Subject: Mobile CT scanner for spine surgery

Hello,

We sell navigation systems to spine and trauma surgeons. Their patients now have to leave the operating room to have a screw position checked. We want a mobile CT scanner for the operating room, with its own operating table and a separate navigation cart. We will build about 60 sets a year.

The opening for the patient must be at least 950 mm wide. One scan covers 900 mm of length and 450 mm across, at 2.5 s a turn or faster, with 25 kW of X-ray power at 120 kV. The scan plane tilts 25° either way. The table carries a 180 kg patient; take 1,800 N in the scan plane. Somebody will also sit on the leg section, 1,800 N again. The pad goes down to 900 mm or lower and up to 1,050 mm or higher. Between scans it tilts 12° lengthwise and sideways. Accessory clamps need 25 × 10 mm rails. The cart holds the tracking camera 1.8 m above the floor.

The scanner moves between rooms, through doors of 1,100 × 2,100 mm clear and over ramps of 1 in 12. One person should be able to move it. The lifts leave us 1,250 kg for scanner and cart together. In the room there is an ordinary 230 V socket, 1.5 kW. IEC 60601-1 applies, and a stop button must end radiation and motion even with one fault in its circuit.

We are a machine and sheet-metal shop with a foundry nearby. Our largest router takes 2.5 × 1.25 m, and hard moulds don't pay at our volume. Parts and labour should stay under €300,000 a set.

Regards

---

**Patient still, ring moving**

The table comes first, because it sets the largest moment. I put the patient's trunk 1.14 m from the table column, near the middle of the scan range. The patient gives 1,800 N × 1.14 m = 2,050 N m there, and the 19 kg tabletop, centred 0.575 m out, adds about 110.

If the ring stood still and the top ran 900 mm through it, the trunk would end 450 mm farther out: 1,800 × 1.59 = 2,860 N m. The telescopic pillar I can buy takes 2,800 N m while moving. So the patient lies still and the ring travels.

Pitch is driven by two self-locking struts, 98 mm before and behind the pillar's axis. Each carries 2,160 / 0.196 = 11 kN of its 15 kN. One alone would carry 22 kN, and it holds 40 kN at rest. A third strut gives the roll.

The ring's carriage runs on two size 25 rails, 1,440 mm long and 312 mm apart. Block centres 320 mm apart and blocks 84 mm long leave 1,440 − 320 − 84 = 1,036 mm of travel. I estimate 600 kg of moving mass, about 1.5 kN a block against a rating of 26.5 kN. A 1.27 N m servo on a screw of 5 mm lead gives 2π × 1.27 / 0.005 = 1,600 N, or 1,400 after losses. Rolling friction and a gentle start ask for a few hundred.

The base under all this is 2,250 × 550 mm. At 60 a year a sand casting in A356 pays for its pattern, and a die would not. The router cuts its rail seats, screw plinths and column seat in one holding.

**Thirty kilowatts from a wall socket**

I choose a 30 kW generator, twenty times what the socket gives, so energy has to be stored. With the store in the base, a slip ring over a metre across would have to pass more than 80 A. That is a costly bought part, and the price aim rules it out. I put the store on the rotor instead.

Eleven packs of 33 V make 363 V, and 30,000 / 363 = 83 A before losses, against their peak of 100 A. A 900 mm scan at 24 mm/s uses 30 kW × 37.5 s = 0.31 kWh of 7.3. To charge, the parked rotor pushes a plug into a socket in the tilt pivot. While it turns, commands and images go by radio.

The rotor also carries its own motor. A toothed pulley pulls on a belt wrapped round a plain aluminium rail on the shell, and the belt grips by tension. This avoids a gear ring 1.3 m across. The ratio is 5 × 16.6 = 83, so 1.9 N m becomes about 140 N m after losses. An estimated 320 kg at a radius of 0.7 m is 157 kg m². With half the torque lost to friction, the rotor still reaches 190°/s in about 7 s.

The tube's focus is 700 mm from the axis and jaws limit the fan to 21.5° each side: 2 × 700 × sin 21.5° = 513 mm of field. Fourteen detector modules cover 21.7° each side. The packs stand outside the fan.

**A ring wider than the router**

The shell is 1,697 mm across, so it can't be routed whole. I cast two equal halves from one pattern and join them with four dowels, two splice plates and two rim straps. The rotor plate, 1,634 mm across, is laser-cut, disc ground on both faces and drilled in a jig. The belt rail, 1,352 mm across, doesn't fit the router either; who turns it must be settled.

A bought wire-race bearing joins the two. Three dowels in radial slots centre each race, so a race and a seat drilled in different shops still fit. The heads of its screws alone would press on the rotor plate with 16 kN / 48 mm² = 333 MPa, close to what the alloy bears. Hardened washers 16 mm across lie under them: 16 kN / 130 mm² = 123 MPa.

For the tilt, a curved guide under the ring would lift it, and only 45 mm of door height is to spare. I use two pivots in the arms of a U-shaped yoke, a hollow sand casting with 12 mm walls. The left pivot's bearing locates the ring. The right one bears on a shoulder, so the ring ties the arms against spreading. A 56 N m actuator drives through 96 and 18 teeth: 56 × 5.33 = 299 N m, 290 after losses. That holds a 465 kg ring as much as 290 / (465 × 9.81) = 64 mm off balance.

**Through the door and up the ramp**

Across the base, the yoke is over 1.9 m wide. It therefore turns 90° on a hollow crossed-roller bearing and is latched in line with the base. The widest points are then the castor hoods, at about 730 mm.

Four screw jacks push the castors down and lift the machine 72 mm. On 1,000 kg each jack carries 2.5 kN on average, of its 4 kN. At the foot of the ramp the nose, 860 mm ahead of the trailing front wheels, needs 860 / 12 = 72 mm, and its underside stands at 75.

A sprung drive wheel comes down from the carriage. The ramp asks 1,000 × 9.81 / 12 = 820 N, and rolling about 200 more. The hub motor gives 77 N m / 0.07 m = 1,100 N. At a friction of 0.6, the weakest spring force of 2.3 kN grips with 1,380 N. The wheel pushes through the carriage, so the scan motor's brake must hold it: 2π × 2 / 0.005 = 2,500 N, above the wheel's peak of 2,140 N.

IEC 60601-1 also asks the machine to stand on a slope of 10° in transport. Without the tabletop its pieces add up to about 870 kg, or 8.5 kN, centred 0.83 m above the floor and 9 mm aside. With the castors straight before their jacks and the drive wheel pressing, it would stand only to about 10° sideways, with nothing in hand. So cranked arms set the castors 40 mm farther out. Trailing inward, they touch the floor 287 − 24 = 263 mm from the middle, 254 from the centre of gravity. At 10° the weight rights the machine with 8.5 kN × (0.254 cos 10° − 0.83 sin 10°) = 900 N m, and the drive wheel works against it with 2.5 kN × 0.263 m = 660. It tips at about 12°.

**Cables, covers and cart**

Five cables roll in a guarded loop along the base. One ends at the drive wheel's jack; four go up through the swivel's bore into the right arm. The rotor's charging lead runs on from there through the hollow right pivot. The stop circuit has two channels throughout, one switching +24 V and one 0 V, each with a force-guided relay that is read back. A fail-safe radio carries it to the rotor.

Covers are vacuum-formed ABS, which needs only simple tools. The base's guards and the column's sleeves are laser-cut and bent.

The cart has a cast base on four braked castors. The isolating transformer and a 14 kg steel plate hang under its deck, against the reach of the bought camera arm.

**Putting it together**

The base gets its column pad, rails, castors and screw. Carriage and yoke follow. The rotor is built lying flat and balanced, then set into the shell. The ring is lowered between the arms and stays on the hoist until both pivot nuts are tight. Column, tabletop and cart come last.

In service, the rotor's units come out through the bore once the rear cover and window are off. The spin brake holds 2 × 83 = 166 N m, too little once the 42 kg generator is out. Before a unit is taken out, a screw through the shell's wall locks the rotor, and its head keeps the front cover off.

**Check against the email**

- Opening (950 mm): met, 1,070 mm.
- Scan length and field (900 and 450 mm): met, 1,020 mm between limit switches and 513 mm.
- Turn (2.5 s): met, 1.9 s. X-ray power (25 kW): met by the packs, 25,000 / 363 = 69 A before losses, and by tube and generator, 30 kW at 120 kV. Whether the anode takes the heat of 37.5 s isn't shown; the tube's maker has to say.
- Scan plane tilt (25°): met only with a limit in the controller, which isn't in the model yet. It is 30° over most of the travel, with the pad raised to 1,100 mm. Over roughly the last 40 mm at the column end, the ring's lower edge would meet the column at 25°, and about 20° is left that way. The controller must therefore keep the ring 60 mm clear of that end at tilts of 20 to 25°, and 120 mm at steeper ones: 1,020 − 60 = 960 mm is left for the 900 asked.
- Patient load: met by calculation for pillar and struts, at rest over the whole scan range (1,800 × 1.62 + 110 = 3,030 of 7,000 N m, 15.5 of 40 kN a strut) and moving with the trunk at 1.14 m. The tabletop's sag is to be tested.
- Leg section: met by calculation, about 83 MPa in its arms, or 112 with the load at the far end; the alloy yields at about 275.
- Pad height (900 to 1,050 mm): met, 800 to 1,200 mm.
- Table tilt (12°): met, 15° both ways, with the pad raised to 1,100 mm and the ring near the column. The column's controller so far checks only the top's latches; it must also refuse to tilt elsewhere.
- Clamp rails: met, 25 × 10 mm.
- Camera height (1.8 m): met, the lenses can be set from about 1.6 to 2.3 m.
- Door (1,100 × 2,100 mm): met, 730 mm wide and 2,055 mm high on its castors.
- Ramp: to be tested. The nose clears by a few millimetres, and the motor has under a tenth in hand.
- One person: met for driving on the level, 1,100 N against about 200, but the push to steer has to be measured; missed for preparing. The tabletop with its saddle and leg section, some 45 kg, must be slid off before the yoke can swivel, which takes two. A trolley that docks to the column and takes the top over at its height must be added for one person; its footing and mass have to be worked out.
- Mass: estimated at 1,120 kg, to be weighed.
- Supply: met for the scanner, 1,500 / 230 = 6.5 A behind 10 A fuses. The cart has its own mains lead and a 1 kW transformer, so it needs a second socket. The email names one, so the scanner runs on its batteries while the cart is plugged in, and charges afterwards. How long they last has to be tested.
- IEC 60601-1 and the stop circuit: to be tested.
- Cost: not costed; quotes and hours must be added up against the €300,000. Rotor batteries, the belt on a plain rail, equal shell halves and formed covers serve it.

There are two more weak spots. The machine's stand on a slope rests on masses added up from the pieces, so the first machine must prove it at 10°; the castors' wider stand takes 40 mm a side from the surgeon's feet, and surgeons have to try whether enough is left. The rails lie bare beside an open trough, so a switching bumper at each end guards feet inside it. Toes between a carriage block and its end stop have no guard yet: a switching edge must be added there.

The model that follows doesn't have the tabletop's trolley, the switching edges at the end stops or the controllers' limits on ring and table tilt. All must be settled before the first delivery.

design.py (build123d, millimetres) builds the pieces and their assembly, and ends with product, the parts list, where each made piece names the folder of its shop programs. Its other words: bodies: what moves as one, the first standing still; joins: how the copies of a body hold; joints: a tree, each at 0 in the pose drawn; stops: copies that meet at the end of a range; loops: pins that close a linkage; couples: gears, screws, belts and cables; cables: drawn only; order: each copy with the way it comes from, and how far; show: about six seconds of the product at work; slings: cloth or cord fast to two bodies; bends: pressed aside as the other moves; carries: the load of its use; yearly: how many are made in a year; spec: the ratings, loads, sizes and flows of such a product; drives: what moves each axis; tools: tool points with their payload; unit: two parts of one bought reducer or screw; tolerances: datums, sizes and fits that matter, by piece. Part 1 of 7:

FILE: design.py
"""Mobile intraoperative CT scanner with its table and navigation cart. x across, y along the base, z up."""
import functools
import math

from build123d import *


# Threads: pitch, tap drill, clearance hole; screw heads: diameter, height, key
THREAD = {3: (0.5, 2.5, 3.4), 4: (0.7, 3.3, 4.5), 5: (0.8, 4.2, 5.5), 6: (1, 5, 6.6), 8: (1.25, 6.8, 9), 10: (1.5, 8.5, 11), 12: (1.75, 10.2, 13.5), 16: (2, 14, 17.5)}
CAP_HEAD = {3: (5.5, 3, 2.5), 4: (7, 4, 3), 5: (8.5, 5, 4), 6: (10, 6, 5), 8: (13, 8, 6), 10: (16, 10, 8)}  # ISO 4762
BUTTON_HEAD = {3: (5.7, 1.65, 2), 4: (7.6, 2.2, 2.5), 5: (9.5, 2.75, 3), 6: (10.5, 3.3, 4), 8: (14, 4.4, 5)}  # ISO 7380
FINE = {8: 1, 12: 1, 16: 1.5}  # pitches of the proximity switches, fuse holders and index plungers
SUNK_HEAD = 13.44  # ISO 10642 M6
LEAD_IN = 0.5  # chamfer on bores, spigots and shaft ends
DOWEL_SLOT = 8, 10  # width (H7) and length of a slot that holds a dowel one way only
BOND_PLAY = 0.025  # a ground pin in a reamed hole, set with retaining compound
DRAFT = 1.5  # castings
COVER_T, COVER_DRAFT = 3, 3  # formed covers

# Base
FOOT_T, FLOOR_Z, SEAT_Z = 3, 26, 140  # floor pads, top of the floor, rail seat
NOSE_R, BASE_END, BASE_CORNER = 275, 1975, 70
TROUGH_START, TROUGH_IN, TROUGH_OUT, END_WALL, TROUGH_CORNER = 290, 136, 179, 30, 15
WAIST = (452, 1668)  # the floor is cut back between these for the castors
SKIM = 2  # machined seats stand this far below the cast floor
WHEEL_WINDOW = (108, 304)  # the drive wheel drops through it, and the trough drains
PAD_D, PAD_Z, PAD_BOSS_Z, PAD_SCREW_R = 450, 45, 58, 200
RAIL_X, RAIL_START, RAIL_L, RAIL_PITCH = 156, 378, 1440, 60
RAIL_W, RAIL_WAIST, RAIL_H, RAIL_SINK = 23, 16.6, 22, 9  # profile rail, size 25
DATUM_H = 3  # the right rail is set against a shoulder, and the left one from it
BLOCK_H, BLOCK_L, BLOCK_W, BLOCK_HOLES, BLOCK_Y = 36, 84, 70, (57, 45), 160
STOP_D, STOP_SLEEVE_D, SCAN_STOP, SWIVEL_STOP = 12, 24, (60, 32), (40, 20)  # end stops: a pin in a rubber sleeve, and the length of each
BAY_Y, BAY_TRAY, BAY_Z, BAY_PITCH, TRAY_T = 1876, (250, 124), 36, 74, 3  # drive bay at the far end
BAY_LID, LIMIT_Z, LIMIT_MARGIN = (286, 172), 112, 8  # a limit switch trips so far ahead of its stop
BAY_APRON, DAM_W, DAM_Z, BAY_SLIT = 262, 12, 47, 11  # the lid's apron and a cast dam shut the bay, but for a slit that takes cables and no finger
GUARD_T, GUARD_GAP, SCREW_GUARD, LOOP_GUARD = 3, 2, (50.5, 94), (44, 34)  # inner edge and foot of the lip; width and depth
GUARD_NOTCH, LOOP_GUARD_SCREWS, LOOP_GUARD_PITCH = (16, 6.2), 6, 280  # the carriage's cable tie goes in through the notch
GUARD_SPLIT = 26  # so far along the motor's housing the screw's guard ends and the motor's begins, which lifts off
BUMPER, BUMPER_AT = (130, 74, 30), (20, 100)  # a switching cushion at each end of the open trough stops the carriage before it crushes a foot; x and z of its middle
INLET_X, INLET_Z, INLET_D, INLET_FLANGE, FUSE_XS, DATA_X = 100, 108, 24, (26, 31, 2), (35, 60), -40

# Castors and their jacks
CASTOR_X, CASTOR_OUT, CASTOR_YS, CASTOR_SKEW = 287, 40, (560, 1560), 8  # cranked arms set the castors so far outside their jacks: the machine tips at about 12 degrees
CASTOR_D, CASTOR_W, CASTOR_TRAIL, CASTOR_H, CASTOR_CLEAR = 75, 46, 24, 100, 3
JACK_STROKE, JACK_Y, JACK_TOP, JACK_FOOT_T = 75, 115, 137, 12  # jacked up, the nose clears a ramp of 1 in 12
SLIDE_H, TONGUE_ZS, JACK_NOTCH = 26, (80, 134), (64, 32)  # the jack's guide and its slide reach down through a notch in the floor: width, and depth behind the jack's face
ARM_W, ARM_T, ARM_SCREW_X, ARM_SCREW_YS = 56, 18, 17, (-81, -102)
POD_R, POD_NOSE, POD_NOSE_R, POD_EDGE, POD_SLOPE, POD_GAP = 76, 290, 50, 14, 18, 2

# Scan travel
RING_Y, RING_Z = 1140, 1130  # centre of the ring as it stands
SCREW_X, SCREW_Z, SCREW_START, SCREW_L, SCREW_LEAD = -92, 100, 360, 1170, 5  # ball screw 25 x 5: the motor's brake holds 2500 N, more than the drive wheel pushes
PLINTH_Z, SUPPORT_W = 64, 76
SUPPORT_H = SEAT_Z - PLINTH_Z
SUPPORT_L, HOUSING_L, HOUSING_WALL, MOTOR_WALL = 26, 120, 34, 14
SCREW_BEARING = (20, 47, 14)  # 6204: one at the free end, two at the driven end
SERVO_60 = (60, 50, 70)  # frame, pilot, bolt circle
NUT_D, NUT_PCD, NUT_Y, NUT_BRACKET = 40, 51, -200, (54, 40, 33)
NUT_SLOT, NUT_WEB, NUT_NECK = (14, 31, 34, 13), (60, 56), 54  # the bracket reaches round the screw guard: the slot's width, side, top and foot; the web's side and top
DECK_Z, DECK_T, DECK = SEAT_Z + BLOCK_H, 20, (396, 420)
BOSS_D, BOSS_TOP, DECK_BORE = 340, 226, 100

# Drive wheel
WHEEL_D, WHEEL_W, WHEEL_Y, WHEEL_Z, WHEEL_DROP = 140, 50, 30, 102, 130
# On a flat floor the wheel stands in the middle of its spring's 50 mm: it follows 26 down and 24 up, and its 2.5 kN leave the machine standing on a slope of 10 degrees
SLIDE_ZS, STAGE_ZS, WHEEL_JACK_FOOT_Z, LEAD_WAY = (133, 173), (60, 173), 30, 9
FORK_Y, FORK_T, FORK_X, FORK_Z, HUB_PCD = -80, 18, -28, (72, 160), 46

# Swivel: crossed roller bearing 160 x 295 x 35
SWIVEL_ID, SWIVEL_OD, SWIVEL_H, SWIVEL_Z, SWIVEL_PCDS, SWIVEL_SPLIT = 160, 295, 35, 194, (184, 270), 228
SWIVEL_RANGE = 90
LATCH_Z, PLUNGER_THREAD, LATCH_SENSOR_X, LATCH_SENSOR_Z, SENSOR_GAP = 213, 26, 34, 216, 1.5
MARK_W, MARK_Z = 24, 200  # width and floor of the slots through the boss that uncover a switch: three times its face
PIN_D, PIN_TRAVEL = 10, 10  # index plunger M16

# Yoke, about the centre of the ring
YOKE_RI, YOKE_RO, YOKE_WALL, YOKE_EDGES = 866, 975, 12, (14, 32)
YOKE_HALF = (165, 190)  # half its depth at the seam and at the foot
SEAM, ARM_FLANGE = -160, 28
HUB_Z = SWIVEL_Z + SWIVEL_H - RING_Z
HUB_RELIEF, HUB_T, HUB_PAD, HUB_BORE, HUB_SPIGOT = 2, 17, 208, 90, 4
YOKE_FOOT_Z, COLLAR_RS, COLLAR_ZS = 218, (173, 208), (199, 243)  # a collar reaches down round the carriage's boss, and carries the arms' moment past the hub
STOP_LUG_R, STOP_LUG_FILLET = 236, 11  # the collar's two lugs meet the swivel stops
SPIGOT_PLAY = 0.05  # a side, on large spigots that are screwed or keyed
HUB_WINDOW, HUB_LID, HUB_LID_T, HUB_LID_SCREW = (110, 115), (20, 270), 1.5, 8.8  # half sizes; degrees and width; degrees. Outside the swivel's screws the yoke is a closed box
BELLY_ANGLE, BELLY_SEAT, BELLY_HALF, BELLY_OPEN, BELLY_END, BELLY_EDGE = 47, 915, 134, 280, 336, 24
BELLY_LINE = ((-300, 915), (-284, 945), (-70, 1052), (130, 1030), (276, 950), (296, 915))  # along the yoke, out from the centre
BELLY_SCREWS = (319, 80)
VENT_D, VENT_PITCH, VENT_COUNT, VENT_Y = 8, 16, (9, 3), 60  # a field on each side of the upper facet
TRAY, TRAY_R, TRAY_SCREWS = (400, 244), 888, (184, 104)
CAP_IN, CAP_OUT, CAP_R, CAP_EDGE, CAP_DRAFT, CAP_GAP = 856, 965, 165, 32, 2.6, 1.5
PENDANT, PENDANT_Z, PENDANT_SCREEN, PENDANT_KEYS = (230, 320, 30), -122, (184, 160), (184, 96)
FREE_SIDE = 0.12  # room on the outside of a formed cover, which no tool shapes
HOLSTER_H, HOLSTER_T, HOLSTER_SCREWS = 150, 4, (70, (-95, -5))
PANEL, PANEL_X, PANEL_BODY, PANEL_BODY_X, PANEL_SCREWS = (110, 50, 6), -45, (22, 36), 19, 92  # key panel, under the right belly cover's upper seam

# Tilt joint, measured out along the tilt axis
TILT_RANGE = 30
HEAD_X, HEAD_T, HEAD_R, HEAD_FOOT, HEAD_FOOT_T = 866, 25, 160, 72, 16
HEAD_SCREW_X, HEAD_SCREW_YS, HEAD_DOWEL_Y, CABLE_WAY = 916, (-138, -50, 50, 138), 84, 44
TILT_BEARING, RETAINER_D, RETAINER_T, RETAINER_PCD = (80, 125, 22), 156, 4, 142  # 6016
STUB_X, STUB_FLANGE, STUB_FLANGE_T, STUB_PCD, STUB_PILOT, STUB_BORE = 844, 150, 10, 126, 72, 50
STUB_SEAT, STUB_THREAD, STUB_NUT_X, STUB_END = 78, 75, 925, 941
KEY_W, KEY_H, KEY_L, KEY_DEPTHS, KEY_CORNER, HUB_PLAY = 22, 14, 28, (9, 5.4), 3, 0.01  # DIN 6885 for a seat of 78: 70 MPa on its flank at the rated torque
MODULE, WHEEL_TEETH, PINION_TEETH, GEAR_X, GEAR_W, BACKLASH = 2.5, 96, 18, 913, 22, 0.15
PINION_ANGLE, PINION_BORE, ACTUATOR_D, ACTUATOR_SCREWS = 52.5, 20, 80, 70
SWITCH_R, SWITCH_ANGLE, SWITCH_HOLE, OVERTRAVEL = 86, 30, 20, 7  # a hole in the tilt wheel uncovers a switch just beyond each end of the range
SWITCH_NUT_ROOM = 20  # in the bearing retainer's rim, for each switch's lock nut and its socket

# Ring, with z along the bore toward the table column
RING_R, BORE_R, RING_HALF, RING_EDGE, FACE_T, SKIRT_Z, SKIRT_SCREW_Z = 852.5, 535, 152.5, 30, 2.5, 77, 85
SKIRT_SEAL = (12, 4.5)  # foam, squeezed by a third, takes up the scatter of casting and cover
TRIM_R, TRIM_BEND, TRIM_T, TRIM_END, TRIM_DRAFT, FACE_HOLE_R = 595, 45, 2, 98, 1.5, 582
WINDOW_T, WINDOW_HALF, WINDOW_GAP, SEAL, GLUE_LINE = 4, 116, 1.5, (11, 2), 0.15  # the window squeezes its foam seals by a third
CLIPS, CLIP_W, CLIP_T, CLIP_END, CLIP_BACK, CLIP_LAP, CLIP_SCREW_R = 12, 12, 8, 604, 552, 10, 592  # they back the window, which props the rear cover
GUARD_RS, REAR_GUARD_T = (584, 818), 2  # aluminium, bonded inside the rear cover
RING_VENT, RING_VENT_R, RING_SLOT, RING_SLOTS, RING_SLOT_PITCH = (130, 220), 715, (120, 5), 21, 10  # air in behind the detector and out behind the cooler, as they park
SHELL_R, SHELL_RI, SHELL_BACK, SHELL_FRONT, SHELL_WALL, SHELL_BORE_R, SHELL_DRAFT = 848.5, 830, -92, 144, 10, 575, 1.1
SPLICE, SPLICE_R, SPLICE_SINK, SPLICE_SCREWS = (220, 120, 3), 700, 2, (90, (18, 44))  # dowels, a plate on the wall and a strap in the rim join the halves
STRAP_Z, STRAP_W, STRAP_T, STRAP_ARC, STRAP_SCREWS, JOINT_DOWEL_ZS = -40, 40, 4, 8.5, (-3, -1.25, 1.25, 3), (-70, 90)
HATCH, HATCH_R, HATCH_ANGLE = (100, 260), 745, 45  # with the front cover off, the belt is laid on the pulley and tensioned through these
RACE_RS, RACE_H, RACE_SCREW_RS, RACE_SCREWS = (792, 823, 846), 20, (806, 838), 36
RACE_SCREW_HOLE = 9.5  # between medium and coarse of ISO 273: room for circles so wide, and a seat for the head
RACE_WASHER = 8.4, 16, 1.6  # hardened, between the inner race's screws and the rotor plate
BELT_RAIL_R, BELT_RAIL_W, BELT_RAIL_ZS, BELT_RAIL_SCREWS = 672, 20, (102, 132), 12
BELT_LIP, RAIL_SEAT_RS = 4, (646, 678)  # a lip on the rail's open edge keeps the belt on; the rail's seat is cut with the bearing's face
BELT_W, BELT_T, BELT_Z, BELT_PLAY = 20, 5.6, 107, 1  # HTD 8M, with its play to the lip and to each flange of an idler
IDLER_FLANGE = (3, 1.5)  # height and thickness
PLATE_R, PLATE_RI, PLATE_T, PLATE_Z = 817, 556, 19.6, SHELL_BACK - RACE_H - 1  # plate of 20, ground flat on both faces

# Rotor: each unit has y outward and z up from the rotor plate; angles from +x, seen from the column
# With the rear cover and the window off, the units are unscrewed from behind or from the bore, and come out through it
BEAM = -PLATE_Z
TUBE_ANGLE, GENERATOR_ANGLE, COOLER_ANGLE, COMPUTER_ANGLE, DOCK_ANGLE, DETECTOR_ANGLE = 90, 45, 112, 164.5, 0, 270
CONVERTER_ANGLE, CONTROL_ANGLE, READER_ANGLE, WEIGHT_ANGLES = 351, 9.5, 78, (245, 294)
RADIO_ANGLE, LASER_ANGLE = 77, 78
PACK_PITCH, PACK_GROUPS = 8.4, ((138, 3), (198.8, 5), (332.6, 3))  # outside the fan of rays
TUBE_R, TUBE_D, FOCUS_R, PORT_R = 715, 190, 700, 612
COLLIMATOR, COLLIMATOR_SLOT, COLLIMATOR_SCREWS, BLADE = (156, 72, 36), (124, 18), (68, 25), (156, 33, 4)
APERTURE, APERTURE_T, COLLIMATOR_DOWEL_Y, BOWTIE = (78, 10), 3, 13, (112, 17.8, 100, 3)  # the filter's length, width, hollow and waist
FAN_HALF = 21.5  # tungsten jaws end the fan inside the detector's 21.7 degrees: a field of 513
GENERATOR_HALF, BRACKET, BRACKET_T, BRACKET_Y = 270, (48, 150, 120), 6, 580
UNIT_TOP, PLUG_WELL_Z, GENERATOR_WELL = 206, 155, ((56, 190), 616)  # the packs' and the generator's plugs stand in wells, so that they can be drawn under the harness ring
HV_RS, HV_TURN, HV_D, HV_Z, HV_PIN, HV_SCREW = (716, 763), 6.5, 14, 222, (20, 90), 18  # the high-voltage plugs go in along the bore, through a hatch, and their cables lie in long arcs
OIL_RS, OIL_TURN, OIL_Z, SPOUT_L = (712, 750), 5, 216, 30  # the oil hoses do likewise, between two elbow couplings
DETECTOR_R, MODULES, MODULE_ANGLE, MODULE_SIZE = 1265, 14, 3.1, (68.4, 50, 80)  # about the focus; the modules butt
QUARTER_CHANNEL, MODULE_PIN, SPINE_DOWEL_ANGLE = 0.02, 4, 15.5  # opposite views interleave
SPINE_RS, SPINE_HALF, SPINE_T, SPINE_Z, SPINE_POST_D, SPINE_POST_ANGLES = (1262, 1338), 22.6, 25, 48, 36, (-18.6, -6.2, 6.2, 18.6)
PULLEY_R, PULLEY_D, IDLER_R, IDLER_ANGLE, IDLER_D = 748, 73, 748, 9.4, 128  # the pulley at the root of its teeth
SPIN_MOTOR_L, AXLE_SPIGOT = 224, (14, 10)
TAKE_UP, KEY_HOLE = 6, 22  # a screw pushes each idler so far each way to tension the belt; it is clamped from behind through a hole in the rotor plate
TAKE_UP_PLAIN, TENSION_WASHER = 23, (8.4, 23, 4)  # room for the screw's plain shank; DIN 6340, which bridges the slot
DRIVE_PLATE, DRIVE_PLATE_Z, DRIVE_POST, DRIVE_POST_X = (340, 698, 792, 14), 196, (20, 64), 156
LOCK_AT, LOCK_ANGLE = (52, 780), -70  # for service, a fully threaded M10 x 60 screw through the shell's wall enters the drive plate and locks the rotor; its head keeps the front cover off
IDLER_BEARING = (17, 40, 12)  # 6203
WEIGHT, WEIGHT_R, WEIGHT_COUNTS = (196, 84, 20), 736, (3, 10)
DOCK_STROKE, DOCK_TIP, DOCK_PLUG, DOCK_FLANGE = 26, 816, 30, (70, 3)
HARNESS_RS, HARNESS_Z, HARNESS_T, HARNESS_POST_D, HARNESS_POST_R = (560, 622), 229, 3, 12, 628  # the ring that carries the rotor's cables
HARNESS_POST_ANGLES = (16, 80.5, 124.5, 151.5, 177.5, 221, 319, 345.5)  # between the units and outside the fan of rays
HARNESS_TIE_ANGLES = (3, 22, 45, 60, 70, 90, 105, 120, 138, 154, 175, 190.4, 207.2, 228, 244, 260, 280, 296, 312, 332.6)

# Cable lanes, ties and earth points
TIE_W, TIE_T, TIE_HEAD, TIE_EYE, TIE_LIFT = 4.8, 1.3, (5.6, 10.6, 8), (5.3, 1.9), 6  # cable tie 4.8 x 200; cables lie TIE_LIFT above its eye's seat
LOOP_LANES, FLOOR_LANES, LOOP_START, LOOP_END, TIE_SPACER = (97.5, 104.5, 113.5, 120.5, 125.5), (60.5, 67, 74, 79.5), 1100, -110, 40
TIE_WIDTHS, HUB_TIE_X = {"Loop tie": 33.2, "Lane tie": 24.2, "Lead tie": 10}, 66
EARTH_WASHER, EARTH_RING = (5.3, 10, 0.6), (9.5, 0.8, 17.8)  # M5 ring terminal: diameter, thickness, from the screw to the wire
EARTH_BOSS_H, RING_EARTH_Z = 8, 62  # the base's earth screw stands clear of a wet floor; the ring's is in the rim, beside the left stub shaft
BRUSH_ANGLE, BRUSH_R = 4.2, 663  # the rotor's earthing brush runs on the belt rail's face

# Table
PILLAR_TOP, PILLAR_WIDTHS, LIFT_RANGE, TABLE_TILT = 560, (80, 104, 128), (-50, 350), 15
SLEEVE_T, SLEEVE_R = 1.5, 20
LOWER_SLEEVE, INNER_SLEEVE, UPPER_SLEEVE = (336, 266, PAD_Z, 500), (324, 254, 114, 574), (364, 294, 330, 590)  # width, depth, bottom, top
SLEEVE_SCREW_X, COLUMN_PLATE_T, COLUMN_STEP = 110, 30, 15
WIPER_H, WIPER_GAP = 20, 1.5  # a soft strip fills the gap under the upper sleeve, against fingers
SOCKET_COVER = (160, 205, 24)
CHANNEL, CHANNEL_ANGLE, PILLAR_SOCKET = (24, 30), 75, (44, 36)  # the leads run in the pad, under the pillar's foot and up into it, out of the moving tubes' way: width and floor; the recess for their plugs
LUG, LUG_H, CROSS_W, CARDAN_PIN, BUSH_D, LUG_SCREW = (60, 25), 42, 80, 25, 28, 18
HEAD_PLATE, HEAD_PLATE_Z = (300, 280, 20), 715
CLEVIS, CLEVIS_H, CLEVIS_GAP, CLEVIS_EAR, CLEVIS_SCREWS, CLEVIS_Z, EYE_BALL = (74, 44, 12), 34, 18, 12, (29, 13), 330, 22.2
SADDLE, GUIDE_W, GUIDE_HOOK, GUIDE_L = (400, 500, 25), 26, 12, 280
TOP_LATCH_Y, TOP_LATCH_HOLE, GUIDE_DOWEL_YS = 85, 10.5, (-85, 15)  # a plunger in each guide, either of which holds the top; its hole is wider than the guide's dowels stray
SWITCH_WINDOW, SWITCH_LEAD_X = ((62, 112), 32), 76  # behind each latch hole a switch sees the pin
TOP_W, TOP_YS, TOP_T, CUSHION_T, CUSHION_GAP = 520, (-600, 1750), 40, 50, 8
SIDE_RAIL, SIDE_RAIL_Y, SIDE_RAIL_GAP, SIDE_RAIL_PITCH = (25, 10, 860), -150, 12, 380  # 25 x 10 accessory rail
LEG_YS, LEG_Z, LEG_T, LEG_ARM_T = (-1040, -620), 635, 30, 12
LEG_ARM_YS, LEG_ARM_DEPTH = (-230, -140, -50), 70

# Navigation cart, with x forward
CART_X, CART_Y, CART_WHEELS = -1286, -900, (314, 355)
CART_CASTOR = (125, 44, 38, 158)  # wheel, its width, trail, height
CART_DECK, CART_RIM, CART_BODY, CART_LEG_R, CART_WALL = 222, 158, (-250, 320, 205), 45, 10
CART_COLUMN, CART_COLUMN_X, CART_COLUMN_TOP, CART_SHEET, CART_END_T = (400, 148), -158, 1085, 2, 20
CART_SCREW_XS = (-140, -70, 0, 70, 140)
CART_TOP, CART_TOP_T, CART_SHELF, CART_SHELF_Z, CHEEK_T = (-336, 10, 440), 35, (14, 286), 1035, 12
DRAWER_Z, SIDE_TRAY, SIDE_TRAY_T, CART_LEAD_Z = 928, ((140, 370), (40, 410)), 6, 346
CART_BOX, CART_BOX_X, CART_BOX_HEIGHTS = (352, 390), 128, (122, 148)
BALLAST, BALLAST_X, PAN_H = (340, 270, 20), 35, 100
POST_D, POST_WALL, POST_X, POST_Y, POST_TOPS, POST_PCD = 90, 12, -146, 120, (1775, 1645), 78
LINK_L, LINK_ANGLE, LINK_Z, LINK_H = 242, 66, 1802, 80
BOOM_L, BOOM_ANGLE, BOOM_AT, BOOM_RANGE = 904, 24, (66, 2004), (-20, 30)
MONITOR_L, MONITOR_ANGLE, MONITOR_AT, MONITOR_SWING, MONITOR_LIFT = 340, 10, (130, 1640), (-25, 120), (-25, 15)
SOCKET_H, DROP_X, DROP_L, CAMERA_BAR, MONITOR = 27, 46, 350, (545, 90, 130), (520, 348, 55)
CART_BLEND, SEAM_GROOVE, SCREW_CAP = 50, 1.5, 7  # where the legs leave the cart's body; the seams and sunk screws of bought cases
TUB, TUB_WALL, TUB_DRAFT, FOAM_TOP = (452, 410, 138), 4, 4, 142

UP, DOWN, RIGHT, LEFT, BACK, FRONT = (0, 0, 1), (0, 0, -1), (1, 0, 0), (-1, 0, 0), (0, 1, 0), (0, -1, 0)
LOW, HIGH = (Align.CENTER, Align.CENTER, Align.MIN), (Align.CENTER, Align.CENTER, Align.MAX)
CUT, KEEP = Mode.SUBTRACT, Mode.INTERSECT
HERE = Location()


def sin(a):
    return math.sin(math.radians(a))


def cos(a):
    return math.cos(math.radians(a))


def tan(a):
    return math.tan(math.radians(a))


def both(v):
    return (-v, v)


def span(size, middle=0):
    return (middle - size / 2, middle + size / 2)


def spread(count, first=0):
    return [first + k * 360 / count for k in range(count)]


# Places. A place's z points out of the face: a hole goes down it, a screw's head stands up it.
def spot(x, y, z, way=UP):
    return Location(Plane((x, y, z), z_dir=way))


def grid(xs, ys, z, way=UP):
    return [spot(x, y, z, way) for x in xs for y in ys]


def polar(r, angles, z, way=UP, x=0, y=0):
    return [spot(x + r * cos(a), y + r * sin(a), z, way) for a in angles]


def radial(r, angles, z):
    return [spot(r * cos(a), r * sin(a), z, (cos(a), sin(a), 0)) for a in angles]


def on(frames, places):
    return [f * p for f in frames for p in places]


def raised(places, by):
    return on(places, [Pos(0, 0, by)])


def seen_from(frame, places):
    return on([frame.inverse()], places)


def flipped(places):
    return on(places, [Rot(180, 0, 0)])


# Features, used inside a BuildPart
def box(xs, ys, zs, r=0, mode=Mode.ADD, at=HERE):
    """A block between limits, its upright corners rounded by r."""
    with BuildSketch(Plane(at * Pos(sum(xs) / 2, sum(ys) / 2, min(zs)))) as plan:
        RectangleRounded(abs(xs[1] - xs[0]), abs(ys[1] - ys[0]), r) if r else Rectangle(abs(xs[1] - xs[0]), abs(ys[1] - ys[0]))
    extrude(plan.sketch, abs(zs[1] - zs[0]), mode=mode)


def prism(points, depth, at=HERE, r=0, mode=Mode.ADD):
    with BuildSketch(Plane(at)) as plan:
        Polygon(*points, align=None)
        if r:
            fillet(plan.vertices(), r)
    extrude(plan.sketch, depth, dir=Plane(at).z_dir, mode=mode)


def turned(points, at=HERE, mode=Mode.ADD, arc=360):
    """A body of revolution about z from its (r, z) outline."""
    with BuildSketch(Plane(at * Location(Plane.XZ))) as half:
        Polygon(*points, align=None)
    revolve(half.sketch, Axis(at.position, Plane(at).z_dir), arc, mode=mode)


def ring(d0, d1, z0, z1, at=HERE, mode=Mode.ADD, arc=360):
    turned([(d0 / 2, z0), (d1 / 2, z0), (d1 / 2, z1), (d0 / 2, z1)], at, mode, arc)


def boss(d, height, places=(HERE,), mode=Mode.ADD):
    with Locations(*places):
        Cylinder(d / 2, height, align=LOW, mode=mode)


def hexagon(flats, z0, z1, at=HERE, mode=Mode.ADD):
    prism([(flats / 2 / cos(30) * cos(a), flats / 2 / cos(30) * sin(a)) for a in spread(6)], z1 - z0, at * Pos(0, 0, z0), mode=mode)


def hole(d, depth, places, above=0):
    with Locations(*raised(places, above)):
        Cylinder(d / 2, depth + above, align=HIGH, mode=CUT)


def dowel_slots(depth, places, toward=HERE):
    """Slots that point at a place, so that the dowels' distance from it may stray."""
    for at in places:
        way = at.position - toward.position
        with BuildSketch(Plane(at.position, (way.X, way.Y, 0), Plane(at).z_dir)) as slot:
            SlotOverall(DOWEL_SLOT[1], DOWEL_SLOT[0])
        extrude(slot.sketch, -depth, mode=CUT)


def drilled(d, depth, places):
    """A blind hole with the drill's point."""
    for at in places:
        turned([(0, 0), (d / 2, 0), (d / 2, -depth), (0, -depth - 0.3 * d)], at, CUT)


def seat(d, depth, places):
    """A fitting bore with its lead-in."""
    hole(d, depth, places)
    with Locations(*places):
        Cone(d / 2, d / 2 + LEAD_IN, LEAD_IN, align=HIGH, mode=CUT)


def tapped(m, depth, places, blind=True, above=0):
    hole(m, depth, places, above)
    if blind:
        hole(THREAD[m][1], depth + 3 * THREAD[m][0], places)


def cleared(m, depth, places, sunk=0, above=0):
    hole(THREAD[m][2], depth, places, above)
    if sunk:
        hole(CAP_HEAD[m][0] + 2, sunk, places)


def pivot_pin(at, lug=False):
    """The headed pin of a bought swivel, with the lug that ends its travel."""
    turned([(0, -1), (10, -1), (10, 12), (14, 12), (14, 16), (0, 16)], at)
    if lug:
        ring(18, 40, -1, 6, at * Rot(0, 0, -10), arc=20)


def pivot_seat(at, travel=None):
    turned([(0, -1), (10.04, -1), (10.04, 11.95), (14.2, 11.95), (14.2, 16.2), (0, 16.2)], at, CUT)
    if travel:
        ring(18, 41, -1, 6.5, at * Rot(0, 0, travel[0] - 10), CUT, travel[1] - travel[0] + 20)


def gear_face(teeth):
    """Involute teeth of 20 degrees, one of them on +x."""
    pitch = MODULE * teeth / 2
    base, root, tip = pitch * cos(20), pitch - 1.25 * MODULE, pitch + MODULE

    def half(r):
        a = math.acos(min(base / r, 1))
        return math.degrees((math.pi * MODULE - 2 * BACKLASH) / (4 * pitch) + tan(20) - math.radians(20) - math.tan(a) + a)

    def point(r, a):
        return (r * cos(a), r * sin(a))

    start, step = max(base, root), 360 / teeth
    radii = [start + (tip - start) * k / 4 for k in range(5)]
    with BuildSketch() as face:
        with BuildLine():
            for a in spread(teeth):
                for side in both(1):
                    Spline(*[point(r, a + side * half(r)) for r in radii])
                    if root < start:
                        Line(point(root, a + side * half(start)), point(start, a + side * half(start)))
                ThreePointArc(point(tip, a - half(tip)), point(tip, a), point(tip, a + half(tip)))
                ThreePointArc(point(root, a + half(start)), point(root, a + step / 2), point(root, a + step - half(start)))
        make_face()
    return face.sketch


# Frames
CARRIAGE = Pos(0, RING_Y, 0)
YOKE = Pos(0, RING_Y, RING_Z)
RING = YOKE * Rot(90, 0, 0)
SIDES = [HERE, Rot(0, 0, 180)]
PIVOT = Location(Plane.YZ)  # z out along the tilt axis, y up
PIVOTS = on([YOKE], on(SIDES, [PIVOT]))  # right, left
BELLY = [Location(Plane((0, 0, 0), (-s * sin(BELLY_ANGLE), 0, -cos(BELLY_ANGLE)), (s * cos(BELLY_ANGLE), 0, -sin(BELLY_ANGLE)))) for s in (1, -1)]
FACET_START, FACET_END = (Vector(u, 0, w) for u, w in BELLY_LINE[1:3])
FACET = Location(Plane((FACET_START + FACET_END) / 2, FACET_END - FACET_START, (FACET_END - FACET_START).cross(Vector(BACK))))  # a belly cover's upper flat
PANEL_AT = FACET * Pos(PANEL_X, 0, 0)
CASTORS = [Pos(s * CASTOR_X, y, 0) * Rot(0, 0, turn) for y, turn, s in zip(sorted(CASTOR_YS * 2), (0, 0, 180, 180), (1, -1, -1, 1))]
SKEWS = [Pos(s * CASTOR_OUT, 0, 0) * Rot(0, 0, s * CASTOR_SKEW) for s in (-1, 1, -1, 1)]  # from each castor to its jack
JACKS = [c * s for c, s in zip(CASTORS, SKEWS)]
SCREW_AXIS = Location(Plane((SCREW_X, SCREW_START + SCREW_L, SCREW_Z), RIGHT, BACK))  # from the driven shoulder toward the motor, y down
FREE_END = Location(Plane((SCREW_X, SCREW_START, SCREW_Z), LEFT, FRONT))
NUT_FRAME = Location(Plane((SCREW_X, RING_Y + NUT_Y, SCREW_Z), LEFT, FRONT))
CART = Pos(CART_X, CART_Y, 0)


def on_rotor(angle):
    return Rot(0, 0, angle - 90) * Pos(0, 0, PLATE_Z)


def about_focus(angle):
    """In the detector's frame: the origin at the focal spot, y along the ray at that angle."""
    return Pos(0, -FOCUS_R, 0) * Rot(0, 0, angle)


# Hole patterns, shared by the pieces that they join and by their screws
SEAT_LOW = FLOOR_Z - SKIM
RAIL_END = RAIL_START + RAIL_L
RAIL_HOLES = grid(both(RAIL_X), [RAIL_START + RAIL_PITCH * (k + 0.5) for k in range(RAIL_L // RAIL_PITCH)], SEAT_Z)
SCAN_RANGE = (RAIL_START + BLOCK_Y + BLOCK_L / 2 - RING_Y, RAIL_END - BLOCK_Y - BLOCK_L / 2 - RING_Y)
SCAN_STOPS = grid(both(RAIL_X), (RAIL_START - STOP_SLEEVE_D / 2, RAIL_END + STOP_SLEEVE_D / 2), SEAT_Z)
PAD_HOLES = polar(PAD_SCREW_R, (0, 65, 115, 180, 245, 270, 295), SEAT_LOW)
JACK_FOOT = grid(both(27), (-JACK_Y - 50, -JACK_Y - 88), SEAT_LOW)
JACK_HEAD = grid(both(14), [-JACK_Y - 30], JACK_TOP)
ARM_Z = CASTOR_CLEAR + CASTOR_H
ARM_HOLES = grid(both(ARM_SCREW_X), ARM_SCREW_YS, ARM_Z)
ARM_STEM = CASTOR_OUT * cos(CASTOR_SKEW), CASTOR_OUT * sin(CASTOR_SKEW)  # the castor, seen from its jack
SUPPORT_FOOT = [spot(x, SCREW_Z - PLINTH_Z, SUPPORT_L / 2, FRONT) for x in both(SUPPORT_W / 2 - 8)]
HOUSING_FOOT = [spot(x, SCREW_Z - PLINTH_Z, z, FRONT) for x in both(SUPPORT_W / 2 - 8) for z in (12, HOUSING_L - 32)]
HOUSING_LID = polar(30, spread(4, 45), 0, DOWN)
SERVO_HOLES = polar(SERVO_60[2] / 2, spread(4, 45), 0)
COUPLING_HOLES = [spot(13.5, -4, z, FRONT) for z in (65, 95)]
NUT_HOLES = polar(NUT_PCD / 2, (45, 90, 135, 225, 270, 315), 0)
NUT_TOP = [spot(x, SCREW_Z - DECK_Z, z, FRONT) for x in both(18) for z in (-10, -30)]
BAY = Pos(0, BAY_Y, BAY_Z)
BAY_HOLES = grid(both(BAY_TRAY[0] / 2 - 7), both(BAY_TRAY[1] / 2 - 14), 0)
INLET = Location(Plane((INLET_X, BASE_END - 2 - (INLET_Z - FLOOR_Z + 1) * tan(DRAFT), INLET_Z), LEFT, (0, cos(DRAFT), sin(DRAFT))))
INLET_HOLES = [Pos(s * 9.5, s * 12, 0) for s in both(1)]  # D-size chassis connector
FUSE_HOLES = on([INLET], grid(FUSE_XS, [0], 0))
DATA_SOCKET = INLET * Pos(INLET_X - DATA_X, 0, 0)
BAY_FRONT = BASE_END - 6 - BAY_LID[1]
GUARD_YS = (TROUGH_START + END_WALL - 1, BAY_FRONT - GUARD_GAP)
SUPPORT_HOLES = on([FREE_END], SUPPORT_FOOT) + on([SCREW_AXIS], HOUSING_FOOT)
LOOP_GUARD_AT = Pos(TROUGH_IN, 0, SEAT_Z) * Rot(0, DRAFT, 0) * Pos(0, 0, GUARD_GAP)  # on the drafted wall, at the guard's outer corner
LOOP_GUARD_HOLES = [spot(0, sum(GUARD_YS) / 2 + (k - (LOOP_GUARD_SCREWS - 1) / 2) * LOOP_GUARD_PITCH, 10 - LOOP_GUARD[1], LEFT) for k in range(LOOP_GUARD_SCREWS)]
BAY_LID_HOLES = grid((-100, 0, 100), [BASE_END - END_WALL / 2 - 2], SEAT_Z)
BUMPERS = [Location(Plane((BUMPER_AT[0], TROUGH_START + END_WALL - 3 + (SEAT_Z - BUMPER_AT[1]) * tan(DRAFT), BUMPER_AT[1]), LEFT, (0, cos(DRAFT), sin(DRAFT)))),
           Location(Plane((BUMPER_AT[0], BAY_FRONT, BUMPER_AT[1]), RIGHT, FRONT))]  # on the end wall and on the bay lid's apron
LIMIT_HOLES = [spot(-TROUGH_IN, RING_Y + NUT_Y + y, LIMIT_Z, RIGHT) for y in (SCAN_RANGE[0] + LIMIT_MARGIN, SCAN_RANGE[1] + NUT_BRACKET[1] - LIMIT_MARGIN)]
JACK_LEADS = [spot(s * TROUGH_OUT, y, 50, (s, 0, 0)) for y in (TROUGH_START + 95, sum(CASTOR_YS) - TROUGH_START - 95) for s in (1, -1)]
BLOCKS = [Pos(x, y, SEAT_Z) for x in both(RAIL_X) for y in both(BLOCK_Y)]
BLOCK_TOP = grid(span(BLOCK_HOLES[0]), span(BLOCK_HOLES[1]), BLOCK_H)
DECK_TOP = DECK_Z + DECK_T
SWIVEL_OUTER = polar(SWIVEL_PCDS[1] / 2, spread(12, 15), SWIVEL_Z)
SWIVEL_INNER = polar(SWIVEL_PCDS[0] / 2, spread(12, 15), 0)
LATCH_FACE = BOSS_D / 2 + 1 + PLUNGER_THREAD
STOP_HOLES = grid(both(RAIL_X), [-BLOCK_Y], DECK_TOP)
STOP_LUG_ANGLE = math.degrees(math.atan2(RAIL_X, -BLOCK_Y) - math.asin(STOP_SLEEVE_D / 2 / math.hypot(RAIL_X, BLOCK_Y))) - SWIVEL_RANGE  # from the latch
LATCH_TURNS = [Rot(0, 0, a) for a in (-SWIVEL_RANGE, 0, SWIVEL_RANGE)]
LATCH_PIN = spot(0, LATCH_FACE, LATCH_Z, BACK)
LATCH_SENSORS = [spot(x, LATCH_FACE, LATCH_SENSOR_Z, BACK) for x in both(LATCH_SENSOR_X)]
LATCH_SENSOR_Y = math.sqrt((BOSS_D / 2) ** 2 - (LATCH_SENSOR_X - 4) ** 2) + SENSOR_GAP  # their faces
LATCH_MARKS = [turn * Pos(x, 0, 0) for x, turns in zip(both(LATCH_SENSOR_X), (LATCH_TURNS[:2], LATCH_TURNS[1:])) for turn in turns]  # both switches: scan position; one: transport, left or right
LATCH_LEAD = spot(70, YOKE_HALF[1], HUB_Z + HUB_T + 7, BACK)
ON_YOKE = Pos(0, 0, -RING_Z)  # the carriage's frame, seen from the yoke
WHEEL_JACK_FOOT = grid(both(28), (-162, -192), DECK_Z, DOWN)
FORK_HOLES = [spot(x, FORK_Y, z, BACK) for x in (-8, 20) for z in (125, 149)]
WHEEL_AXLE = Location(Plane((FORK_X, WHEEL_Y, WHEEL_Z), BACK, RIGHT))
HUB_HOLES = polar(HUB_PCD / 2, spread(4, 45), 0, DOWN)
HEAD_FACE = HEAD_X + HEAD_T
HEAD_FOOT_HOLES = [spot(y, SEAM, HEAD_SCREW_X, BACK) for y in HEAD_SCREW_YS]
HEAD_DOWELS = [spot(y, SEAM, HEAD_SCREW_X, BACK) for y in both(HEAD_DOWEL_Y)]
RETAINER_HOLES = polar(RETAINER_PCD / 2, spread(4), HEAD_FACE)
GEAR_CENTRES = MODULE * (WHEEL_TEETH + PINION_TEETH) / 2
PINION_AT = Pos(GEAR_CENTRES * sin(PINION_ANGLE), -GEAR_CENTRES * cos(PINION_ANGLE), 0)
ACTUATOR_HOLES = on([PINION_AT], grid(span(ACTUATOR_SCREWS), span(ACTUATOR_SCREWS), HEAD_FACE))
READER_HOLES = grid(both(14), [92], HEAD_FACE)
TILT_SWITCHES = polar(SWITCH_R, span(2 * SWITCH_ANGLE, 180), HEAD_FACE)
SWITCH_LEAD = spot(-40, -112, HEAD_FACE)
CAP_HOLES = radial(HEAD_R, (0, 90, 180), HEAD_X + HEAD_T / 2)
CAP_GROMMET, PENDANT_LEAD = 16, spot(0, SEAM + 18, CAP_OUT)
HOLSTER_HOLES = grid(both(HOLSTER_SCREWS[0]), HOLSTER_SCREWS[1], CAP_OUT)
STOP_BUTTON = spot(CAP_R - (912 - CAP_IN) * tan(CAP_DRAFT), -100, 912, (cos(CAP_DRAFT), 0, sin(CAP_DRAFT)))
CAMERA_HOLE = spot(0, 80, CAP_OUT)
BELLY_HOLES = grid(both(BELLY_SCREWS[0]), both(BELLY_SCREWS[1]), BELLY_SEAT)
PANEL_HOLES, PANEL_BODIES = grid(both(PANEL_SCREWS / 2), [0], 0), grid(both(PANEL_BODY_X), [0], 0)
VENT_HOLES = [FACET * Pos(0, y, 0) * p for y in both(VENT_Y) for p in grid(*[[(k - (n - 1) / 2) * VENT_PITCH for k in range(n)] for n in VENT_COUNT], 0)]
TRAY_HOLES = grid(both(TRAY_SCREWS[0]), both(TRAY_SCREWS[1]), 0)
HUB_LID_HOLES = [spot(YOKE_RI * sin(a), 0, -YOKE_RI * cos(a), (-sin(a), 0, cos(a))) for a in both(HUB_LID_SCREW)]
STUB_HOLES = polar(STUB_PCD / 2, spread(8, 22.5), STUB_X)
DOCK_HOLES = polar((STUB_BORE + STUB_PILOT) / 4, (0, 180), STUB_X - 10, DOWN)
OUTER_RACE = polar(RACE_SCREW_RS[1], spread(RACE_SCREWS, 5), SHELL_BACK, DOWN)
INNER_RACE = polar(RACE_SCREW_RS[0], spread(RACE_SCREWS, 5), PLATE_Z, DOWN)
# Three dowels in radial slots centre and clock each race; the shell's halves are alike, so one of their four holes stays empty
OUTER_DOWELS = polar(RACE_SCREW_RS[1], (40, -40, 140), SHELL_BACK, DOWN)
INNER_DOWELS = polar(RACE_SCREW_RS[0], spread(3), PLATE_Z, DOWN)
WALL_Z = SHELL_FRONT - SHELL_WALL
BELT_RAIL_HOLES = polar(BELT_RAIL_R - BELT_RAIL_W / 2, spread(BELT_RAIL_SCREWS, 15), BELT_RAIL_ZS[1])
SKIRT_ANGLES = [a + half for half in (0, 180) for a in (-80, -50, -20, 20, 50, 80)]
SEAMS = [Rot(0, 0, a) for a in (90, 270)]

SPLICES = on(SEAMS, [Pos(SPLICE_R, 0, SHELL_FRONT - SPLICE_SINK)])
SPLICE_HOLES = grid(both(SPLICE_SCREWS[0]), [s * y for y in SPLICE_SCREWS[1] for s in both(1)], 0)
STRAP_R = round(SHELL_RI - (STRAP_Z - SHELL_BACK) * tan(SHELL_DRAFT))
STRAPS = on(SEAMS, [Pos(STRAP_R, 0, STRAP_Z) * Rot(0, -SHELL_DRAFT, 0) * Pos(-STRAP_R, 0, 0)])
STRAP_HOLES = flipped(radial(STRAP_R, STRAP_SCREWS, 0))
JOINT_DOWELS = [spot(0, y, z, LEFT) for y in both(RACE_SCREW_RS[1]) for z in JOINT_DOWEL_ZS]
HATCHES = [Rot(0, 0, a) * Pos(HATCH_R, 0, SHELL_FRONT) for a in both(HATCH_ANGLE)]
CLIP_TURNS = [Rot(0, 0, a) for a in spread(CLIPS, 15)]
CLIP_HOLE = Pos(CLIP_SCREW_R, 0, WALL_Z)
RING_VENTS = [Rot(0, 0, 180 - a) * Pos(RING_VENT_R, 0, 0) for a in (COOLER_ANGLE, DETECTOR_ANGLE)]  # as seen from behind
PACK_ANGLES = [middle + (k - (count - 1) / 2) * PACK_PITCH for middle, count in PACK_GROUPS for k in range(count)]
TUBE_FOOT = grid(both(52), (660, 750), 0, DOWN)
TUBE_DOWELS = grid(both(52), [705], 0, DOWN)
COOLER_FOOT = grid(both(115), (690, 748), 0, DOWN)
COMPUTER_FOOT = grid(both(110), (640, 740), 0, DOWN)
PACK_FOOT = grid([0], (590, 760), 0, DOWN)
DOCK_FOOT = grid([0], (640, 700, 760), 0, DOWN)
READER_FOOT = grid(both(9), [634], 0, DOWN)
BRUSH_FOOT = grid([0], span(24, BRUSH_R), 0, DOWN)
WEIGHT_HOLES = grid(both(55), [WEIGHT_R], 0)
BRACKET_FOOT = grid([GENERATOR_HALF + 32], [BRACKET_Y + y for y in (20, 60, 100)], 0)
BRACKET_SIDE = [spot(GENERATOR_HALF, BRACKET_Y + y, z, RIGHT) for y in (20, 100) for z in (55, 130)]
BRACKETS = [HERE, Pos(0, 2 * BRACKET_Y + BRACKET[2], 0) * Rot(0, 0, 180)]
PORT = Location(Plane((0, PORT_R, BEAM), RIGHT, FRONT))
PORT_HOLES = grid(both(COLLIMATOR_SCREWS[0]), both(COLLIMATOR_SCREWS[1]), 0)
PORT_DOWELS = grid(both(COLLIMATOR_SCREWS[0]), both(COLLIMATOR_DOWEL_Y), 0)
HV_SOCKETS = [Rot(0, 0, -HV_TURN) * Pos(0, r, UNIT_TOP) for r in HV_RS]  # on the tube and on the generator alike
HV_HOLES = grid([0], both(HV_SCREW), 0)
OIL_PORTS = [Rot(0, 0, OIL_TURN) * Pos(0, r, 0) for r in OIL_RS]  # on the tube and on the cooler alike
BLADE_Z = APERTURE_T + COLLIMATOR[2]
JAW_TOP = BLADE_Z + 2 * BLADE[2]
JAW_X = round((FOCUS_R - PORT_R + JAW_TOP) * tan(FAN_HALF), 1)
MODULE_FRAMES = [about_focus((k - (MODULES - 1) / 2) * MODULE_ANGLE + QUARTER_CHANNEL) * Pos(0, DETECTOR_R, SPINE_Z + SPINE_T) for k in range(MODULES)]
MODULE_FOOT = grid(both(14), [25], 0, DOWN)
MODULE_PINS = grid(both(26), [12], 0)
SPINE_POSTS = [about_focus(a) * Pos(0, SPINE_RS[1] - 24, 0) for a in SPINE_POST_ANGLES]
SPINE_DOWELS = [about_focus(a) * Pos(0, SPINE_RS[1] - 24, 0) for a in both(SPINE_DOWEL_ANGLE)]
DRIVE_POSTS = [Pos(x, DRIVE_PLATE[1] + DRIVE_POST[1] / 2 + 2, 0) for x in both(DRIVE_POST_X)]
POST_ENDS = grid([0], both(20), 0)
DRIVE_TOP = DRIVE_PLATE_Z + DRIVE_PLATE[3]
IDLERS = [Pos(IDLER_R * sin(a), IDLER_R * cos(a), 0) for a in both(IDLER_ANGLE)]
TAKE_UP_HOLES = [spot(s * DRIVE_PLATE[0] / 2, IDLER_R * cos(IDLER_ANGLE), DRIVE_PLATE_Z + DRIVE_PLATE[3] / 2, (s, 0, 0)) for s in both(1)]
TAKE_UP_REACH = DRIVE_PLATE[0] / 2 - IDLER_R * sin(IDLER_ANGLE) - AXLE_SPIGOT[0] / 2
PULLEY_AT = Pos(0, PULLEY_R, 0)
BELT_LOW = BELT_Z - PLATE_Z
PULLEY_SET_SCREW = spot(0, 0, BELT_LOW + BELT_W / 2, LEFT)
HARNESS_POSTS = polar(HARNESS_POST_R, HARNESS_POST_ANGLES, PLATE_Z)
BOARD, BOARD_T, BOARD_HOLES, STANDOFF_H = (70, 100), 1.6, grid(both(31), both(46), 0), 10
# Finder 50.12 force-guided relay, EN 61810-3 type B: two changeovers on eight pins, of which 11-14 (make) and 21-22 (break) serve as the guided pair
RELAY_CASE, RELAY_END, RELAY_ROWS = (29, 12.4, 25), 2.5, 7.5  # the case; from its end to the coil's pins; between the two rows of pins
RELAY_PINS = {("A1", "A2"): 0, ("12", "22"): 15, ("11", "21"): 20, ("14", "24"): 25}  # along the case
# Cased units: length, width, height; each is held by four M4 from below, 10 inside its corners
CASES = {"Servo drive": (66, 110, 42), "Jack drive": (66, 110, 36), "Drive battery": (250, 132, 96), "Charger": (230, 110, 72), "Contactor": (56, 70, 62), "Converter": (76, 130, 64), "Tray fan": (60, 60, 38),
         "System computer": (64, 110, 40), "Stop radio": (70, 44, 28), "Line laser": (36, 36, 125)}
BAY_UNITS = [("Servo drive", Pos(-BAY_PITCH, 0, 0)), ("Jack drive", HERE)]
RIGHT_UNITS = [("Charger", Pos(0, -58, 0)), ("Contactor", Pos(40, 62, 0)), ("Tray fan", Pos(122, 62, 0))]
LEFT_UNITS = [("Drive battery", Pos(0, -46, 0)), ("Servo drive", Pos(-66, 74, 0) * Rot(0, 0, 90)), ("Servo drive", Pos(66, 74, 0) * Rot(0, 0, 90))]
ROTOR_UNITS = [("Converter", on_rotor(CONVERTER_ANGLE) * Pos(0, 710, 0)), ("Servo drive", on_rotor(CONTROL_ANGLE) * Pos(0, 725, 0)),
               ("Stop radio", on_rotor(RADIO_ANGLE) * Pos(0, 745, 0) * Rot(0, 0, 90)), ("Line laser", on_rotor(LASER_ANGLE) * Pos(0, 580, 0))]
HEAD_UNITS = [("System computer", Pos(-112, 0, HEAD_FACE)), ("Stop radio", Pos(0, 128, HEAD_FACE))]  # under the right cap, which lets their radio through
PLUGS = {"supply": (-29, 36), "stop": (-29, 22), "enable": (-29, 4), "fan": (-29, -14), "bus": (-29, -27), **{f"switch {k + 1}": (29, 28 - 16 * k) for k in range(4)}}  # pin 1 of each JST socket
END_PLUGS = {"stop 2": (-21, -44), "enable 2": (-4, -44), "enable 3": (13, -44), "link out": (-22, 44), "link in": (4, 44)}  # these lie across the board
PLUG_SERIES = {name: "PH" if name in ("fan", "bus") else "XH" for name in {**PLUGS, **END_PLUGS}}  # each kind of lead has a series or a pin count of its own
PLUG_PITCH = {"XH": 2.5, "PH": 2}
BAY_BOARD, RIGHT_BOARD, ROTOR_BOARD = Pos(BAY_PITCH, 0, 0), Pos(-70, 62, 0) * Rot(0, 0, 90), on_rotor(CONTROL_ANGLE) * Pos(0, 612, 0)
PITCH_Z, ROLL_Z = PILLAR_TOP + COLUMN_PLATE_T + LUG_H, HEAD_PLATE_Z - LUG_H
PILLAR_FOOT = grid(both(75), both(75), PAD_BOSS_Z)
PILLAR_HEAD = grid(both(22), both(45), PILLAR_TOP)
LUG_AT = CROSS_W / 2 + 0.5
PITCH_LUGS = [Location(Plane((s * LUG_AT, 0, PITCH_Z), (0, s, 0), (s, 0, 0))) for s in (1, -1)]  # z along the pin, the foot toward -y
ROLL_LUGS = [Location(Plane((0, s * LUG_AT, ROLL_Z), (s, 0, 0), (0, s, 0))) for s in (1, -1)]
LUG_FOOT = [spot(x, -LUG_H, LUG[1] / 2, FRONT) for x in both(LUG_SCREW)]
STRUT_R = PILLAR_WIDTHS[2] / 2 + CLEVIS_H
STRUT_MOTOR_X, STRUT_MOTOR_TOP = -43, 172  # from the strut's lower eye
STRUT_NAMES, STRUT_TURNS = ("pitch", "roll", "front pitch"), [HERE, Rot(0, 0, -90), Rot(0, 0, 180)]  # a pitch actuator behind the pillar and one before it, either of which holds the patient; the roll actuator on its right
LOW_CLEVISES = on(STRUT_TURNS, [Location(Plane((0, PILLAR_WIDTHS[2] / 2, CLEVIS_Z), RIGHT, BACK))])
TOP_CLEVISES = on(STRUT_TURNS, [Location(Plane((0, STRUT_R, HEAD_PLATE_Z), RIGHT, DOWN))])
CLEVIS_HOLES = grid(both(CLEVIS_SCREWS[0]), both(CLEVIS_SCREWS[1]), 0)
CLEVIS_DOWELS = grid(both(CLEVIS_SCREWS[0]), [0], 0)
STRUT_L = HEAD_PLATE_Z - CLEVIS_H - CLEVIS_Z
SADDLE_Z = HEAD_PLATE_Z + HEAD_PLATE[2]
TOP_Z = SADDLE_Z + SADDLE[2]
GUIDE_X = HEAD_PLATE[0] / 2 + 0.1
GUIDE_HOLES = grid([GUIDE_X + GUIDE_W / 2], (-120, -50, 50, 120), SADDLE_Z, DOWN)
GUIDE_DOWELS = [grid([s * (GUIDE_X + GUIDE_W / 2)], GUIDE_DOWEL_YS, SADDLE_Z) for s in (1, -1)]  # right, left
TOP_LATCH_Z = HEAD_PLATE_Z + HEAD_PLATE[2] / 2 - 3
TOP_LATCHES = [spot(s * (GUIDE_X + GUIDE_W), TOP_LATCH_Y, TOP_LATCH_Z, (s, 0, 0)) for s in (1, -1)]
TOP_SWITCHES = raised(TOP_LATCHES, SWITCH_WINDOW[0][1] - GUIDE_X - GUIDE_W)  # where their threads leave the windows
SADDLE_HOLES = grid(both(110), both(215), TOP_Z, DOWN)
SIDE_RAIL_HOLES = [spot(s * TOP_W / 2, SIDE_RAIL_Y + k * SIDE_RAIL_PITCH, TOP_Z + TOP_T / 2, (s, 0, 0)) for s in (1, -1) for k in (-1, 0, 1)]
LEG_ARM_SPOTS = [(y, SADDLE_Z + SADDLE[2] / 2) for y in LEG_ARM_YS] + [(y, LEG_Z + LEG_T / 2) for y in (LEG_YS[1] - 40, LEG_YS[1] - 200)]
LEG_ARM_HOLES = [spot(s * SADDLE[0] / 2, y, z, (s, 0, 0)) for y, z in LEG_ARM_SPOTS for s in (1, -1)]
LEG_ROOT_HOLES, LEG_BOARD_HOLES = LEG_ARM_HOLES[:-4], LEG_ARM_HOLES[-4:]
CART_LEGS = grid(both(CART_WHEELS[0]), both(CART_WHEELS[1]), CART_RIM, DOWN)
CART_COLUMN_AT = Pos(CART_COLUMN_X, 0, 0) * Rot(0, 0, 90)
CART_END_HOLES = grid(both(170), both(45), 0)
CART_BOX_FOOT = grid(span(CART_BOX[0] - 60, CART_BOX_X), span(CART_BOX[1] - 90), CART_DECK, DOWN)
BALLAST_HOLES = grid(both(80), both(110), 0, DOWN)
CART_POSTS = [Pos(POST_X, y, CART_COLUMN_TOP + CART_TOP_T) * Rot(0, 0, a - 45) for y, a in zip(both(POST_Y), (LINK_ANGLE, 0))]
POST_HOLES = polar(POST_PCD / 2, spread(4), 0)
CHEEK_SPOTS = [(x, CART_COLUMN_TOP + CART_TOP_T / 2) for x in (-280, -60)] + [(x, CART_SHELF_Z + CART_TOP_T / 2) for x in (150, 245)]
CART_GROMMET, CART_LEAD = 30, spot(0, CART_COLUMN[1] / 2, CART_LEAD_Z, BACK)
CHEEK_HOLES = [spot(x, s * CART_TOP[2] / 2, z, (0, s, 0)) for x, z in CHEEK_SPOTS for s in (1, -1)]
DRAWER_HOLES = grid((50, 190), both(185), CART_SHELF_Z)
SIDE_TRAY_HOLES = grid((156, 204), (60, 180), DRAWER_Z, DOWN)
LAPTOP_HOLES = grid([240], both(110), CART_SHELF_Z, DOWN)
BASE_EARTH, YOKE_EARTH, CART_EARTH = Pos(115, 1778, FLOOR_Z + EARTH_BOSS_H) * Rot(0, 0, 180), Pos(88, -88, HUB_Z + HUB_T), Pos(CART_COLUMN_X, 70, CART_DECK) * Rot(0, 0, -90)
ARM_EARTH = Pos(-HEAD_X - HEAD_FOOT - 12, -75, SEAM) * Rot(0, 0, 90)  # on the left arm's top, under the cap
SHELL_EARTH = Location(Plane((SHELL_RI - (RING_EARTH_Z - SHELL_BACK) * tan(SHELL_DRAFT), 0, RING_EARTH_Z), (sin(SHELL_DRAFT), 0, -cos(SHELL_DRAFT)), (-cos(SHELL_DRAFT), 0, -sin(SHELL_DRAFT))))
ROTOR_EARTH = on_rotor(BRUSH_ANGLE) * Pos(0, 760, 0) * Rot(0, 0, -90)
TIE_REACH = TIE_HEAD[0] + TIE_EYE[0]


def tie_eye(name, middle):
    """The eye of a tie whose cables pass a place along its y."""
    return middle * Pos(-TIE_WIDTHS[name] / 2 - TIE_REACH, 0, 0)


LOOP_X, FLOOR_X = (LOOP_LANES[0] + LOOP_LANES[-1]) / 2, (FLOOR_LANES[0] + FLOOR_LANES[-1]) / 2 - 0.75
LOOP_EYES = [tie_eye("Loop tie", Pos(LOOP_X, y, FLOOR_Z)) for y in (LOOP_START, 1500)]
FLOOR_EYES = [tie_eye("Lane tie", Pos(FLOOR_X, y, FLOOR_Z)) for y in (600, 970, 1320, 1600)]
DECK_EYE = tie_eye("Loop tie", Pos(LOOP_X, LOOP_END, DECK_Z) * Rot(180, 0, 0))
HUB_EYES = [tie_eye(name, Pos(s * HUB_TIE_X, 0, HUB_Z + HUB_T) * Rot(0, 0, 90)) for name, s in (("Loop tie", 1), ("Lead tie", -1))]


def case_foot(name):
    return grid(span(CASES[name][0] - 20), span(CASES[name][1] - 20), 0, DOWN)


def unit_feet(units):
    return [at * p for name, at in units for p in case_foot(name)]


def sleeve_holes(depth, z, xs=both(SLEEVE_SCREW_X)):
    """The screws of a pair of sheet halves, on their outer faces."""
    return on(SIDES, [spot(x, depth / 2, z, BACK) for x in xs])


LOWER_HOLES = sleeve_holes(LOWER_SLEEVE[1], (PAD_Z + PAD_BOSS_Z) / 2)
INNER_HOLES = sleeve_holes(INNER_SLEEVE[1], PILLAR_TOP + COLUMN_STEP / 2)
UPPER_HOLES = sleeve_holes(UPPER_SLEEVE[1], PILLAR_TOP + (COLUMN_PLATE_T + COLUMN_STEP) / 2)
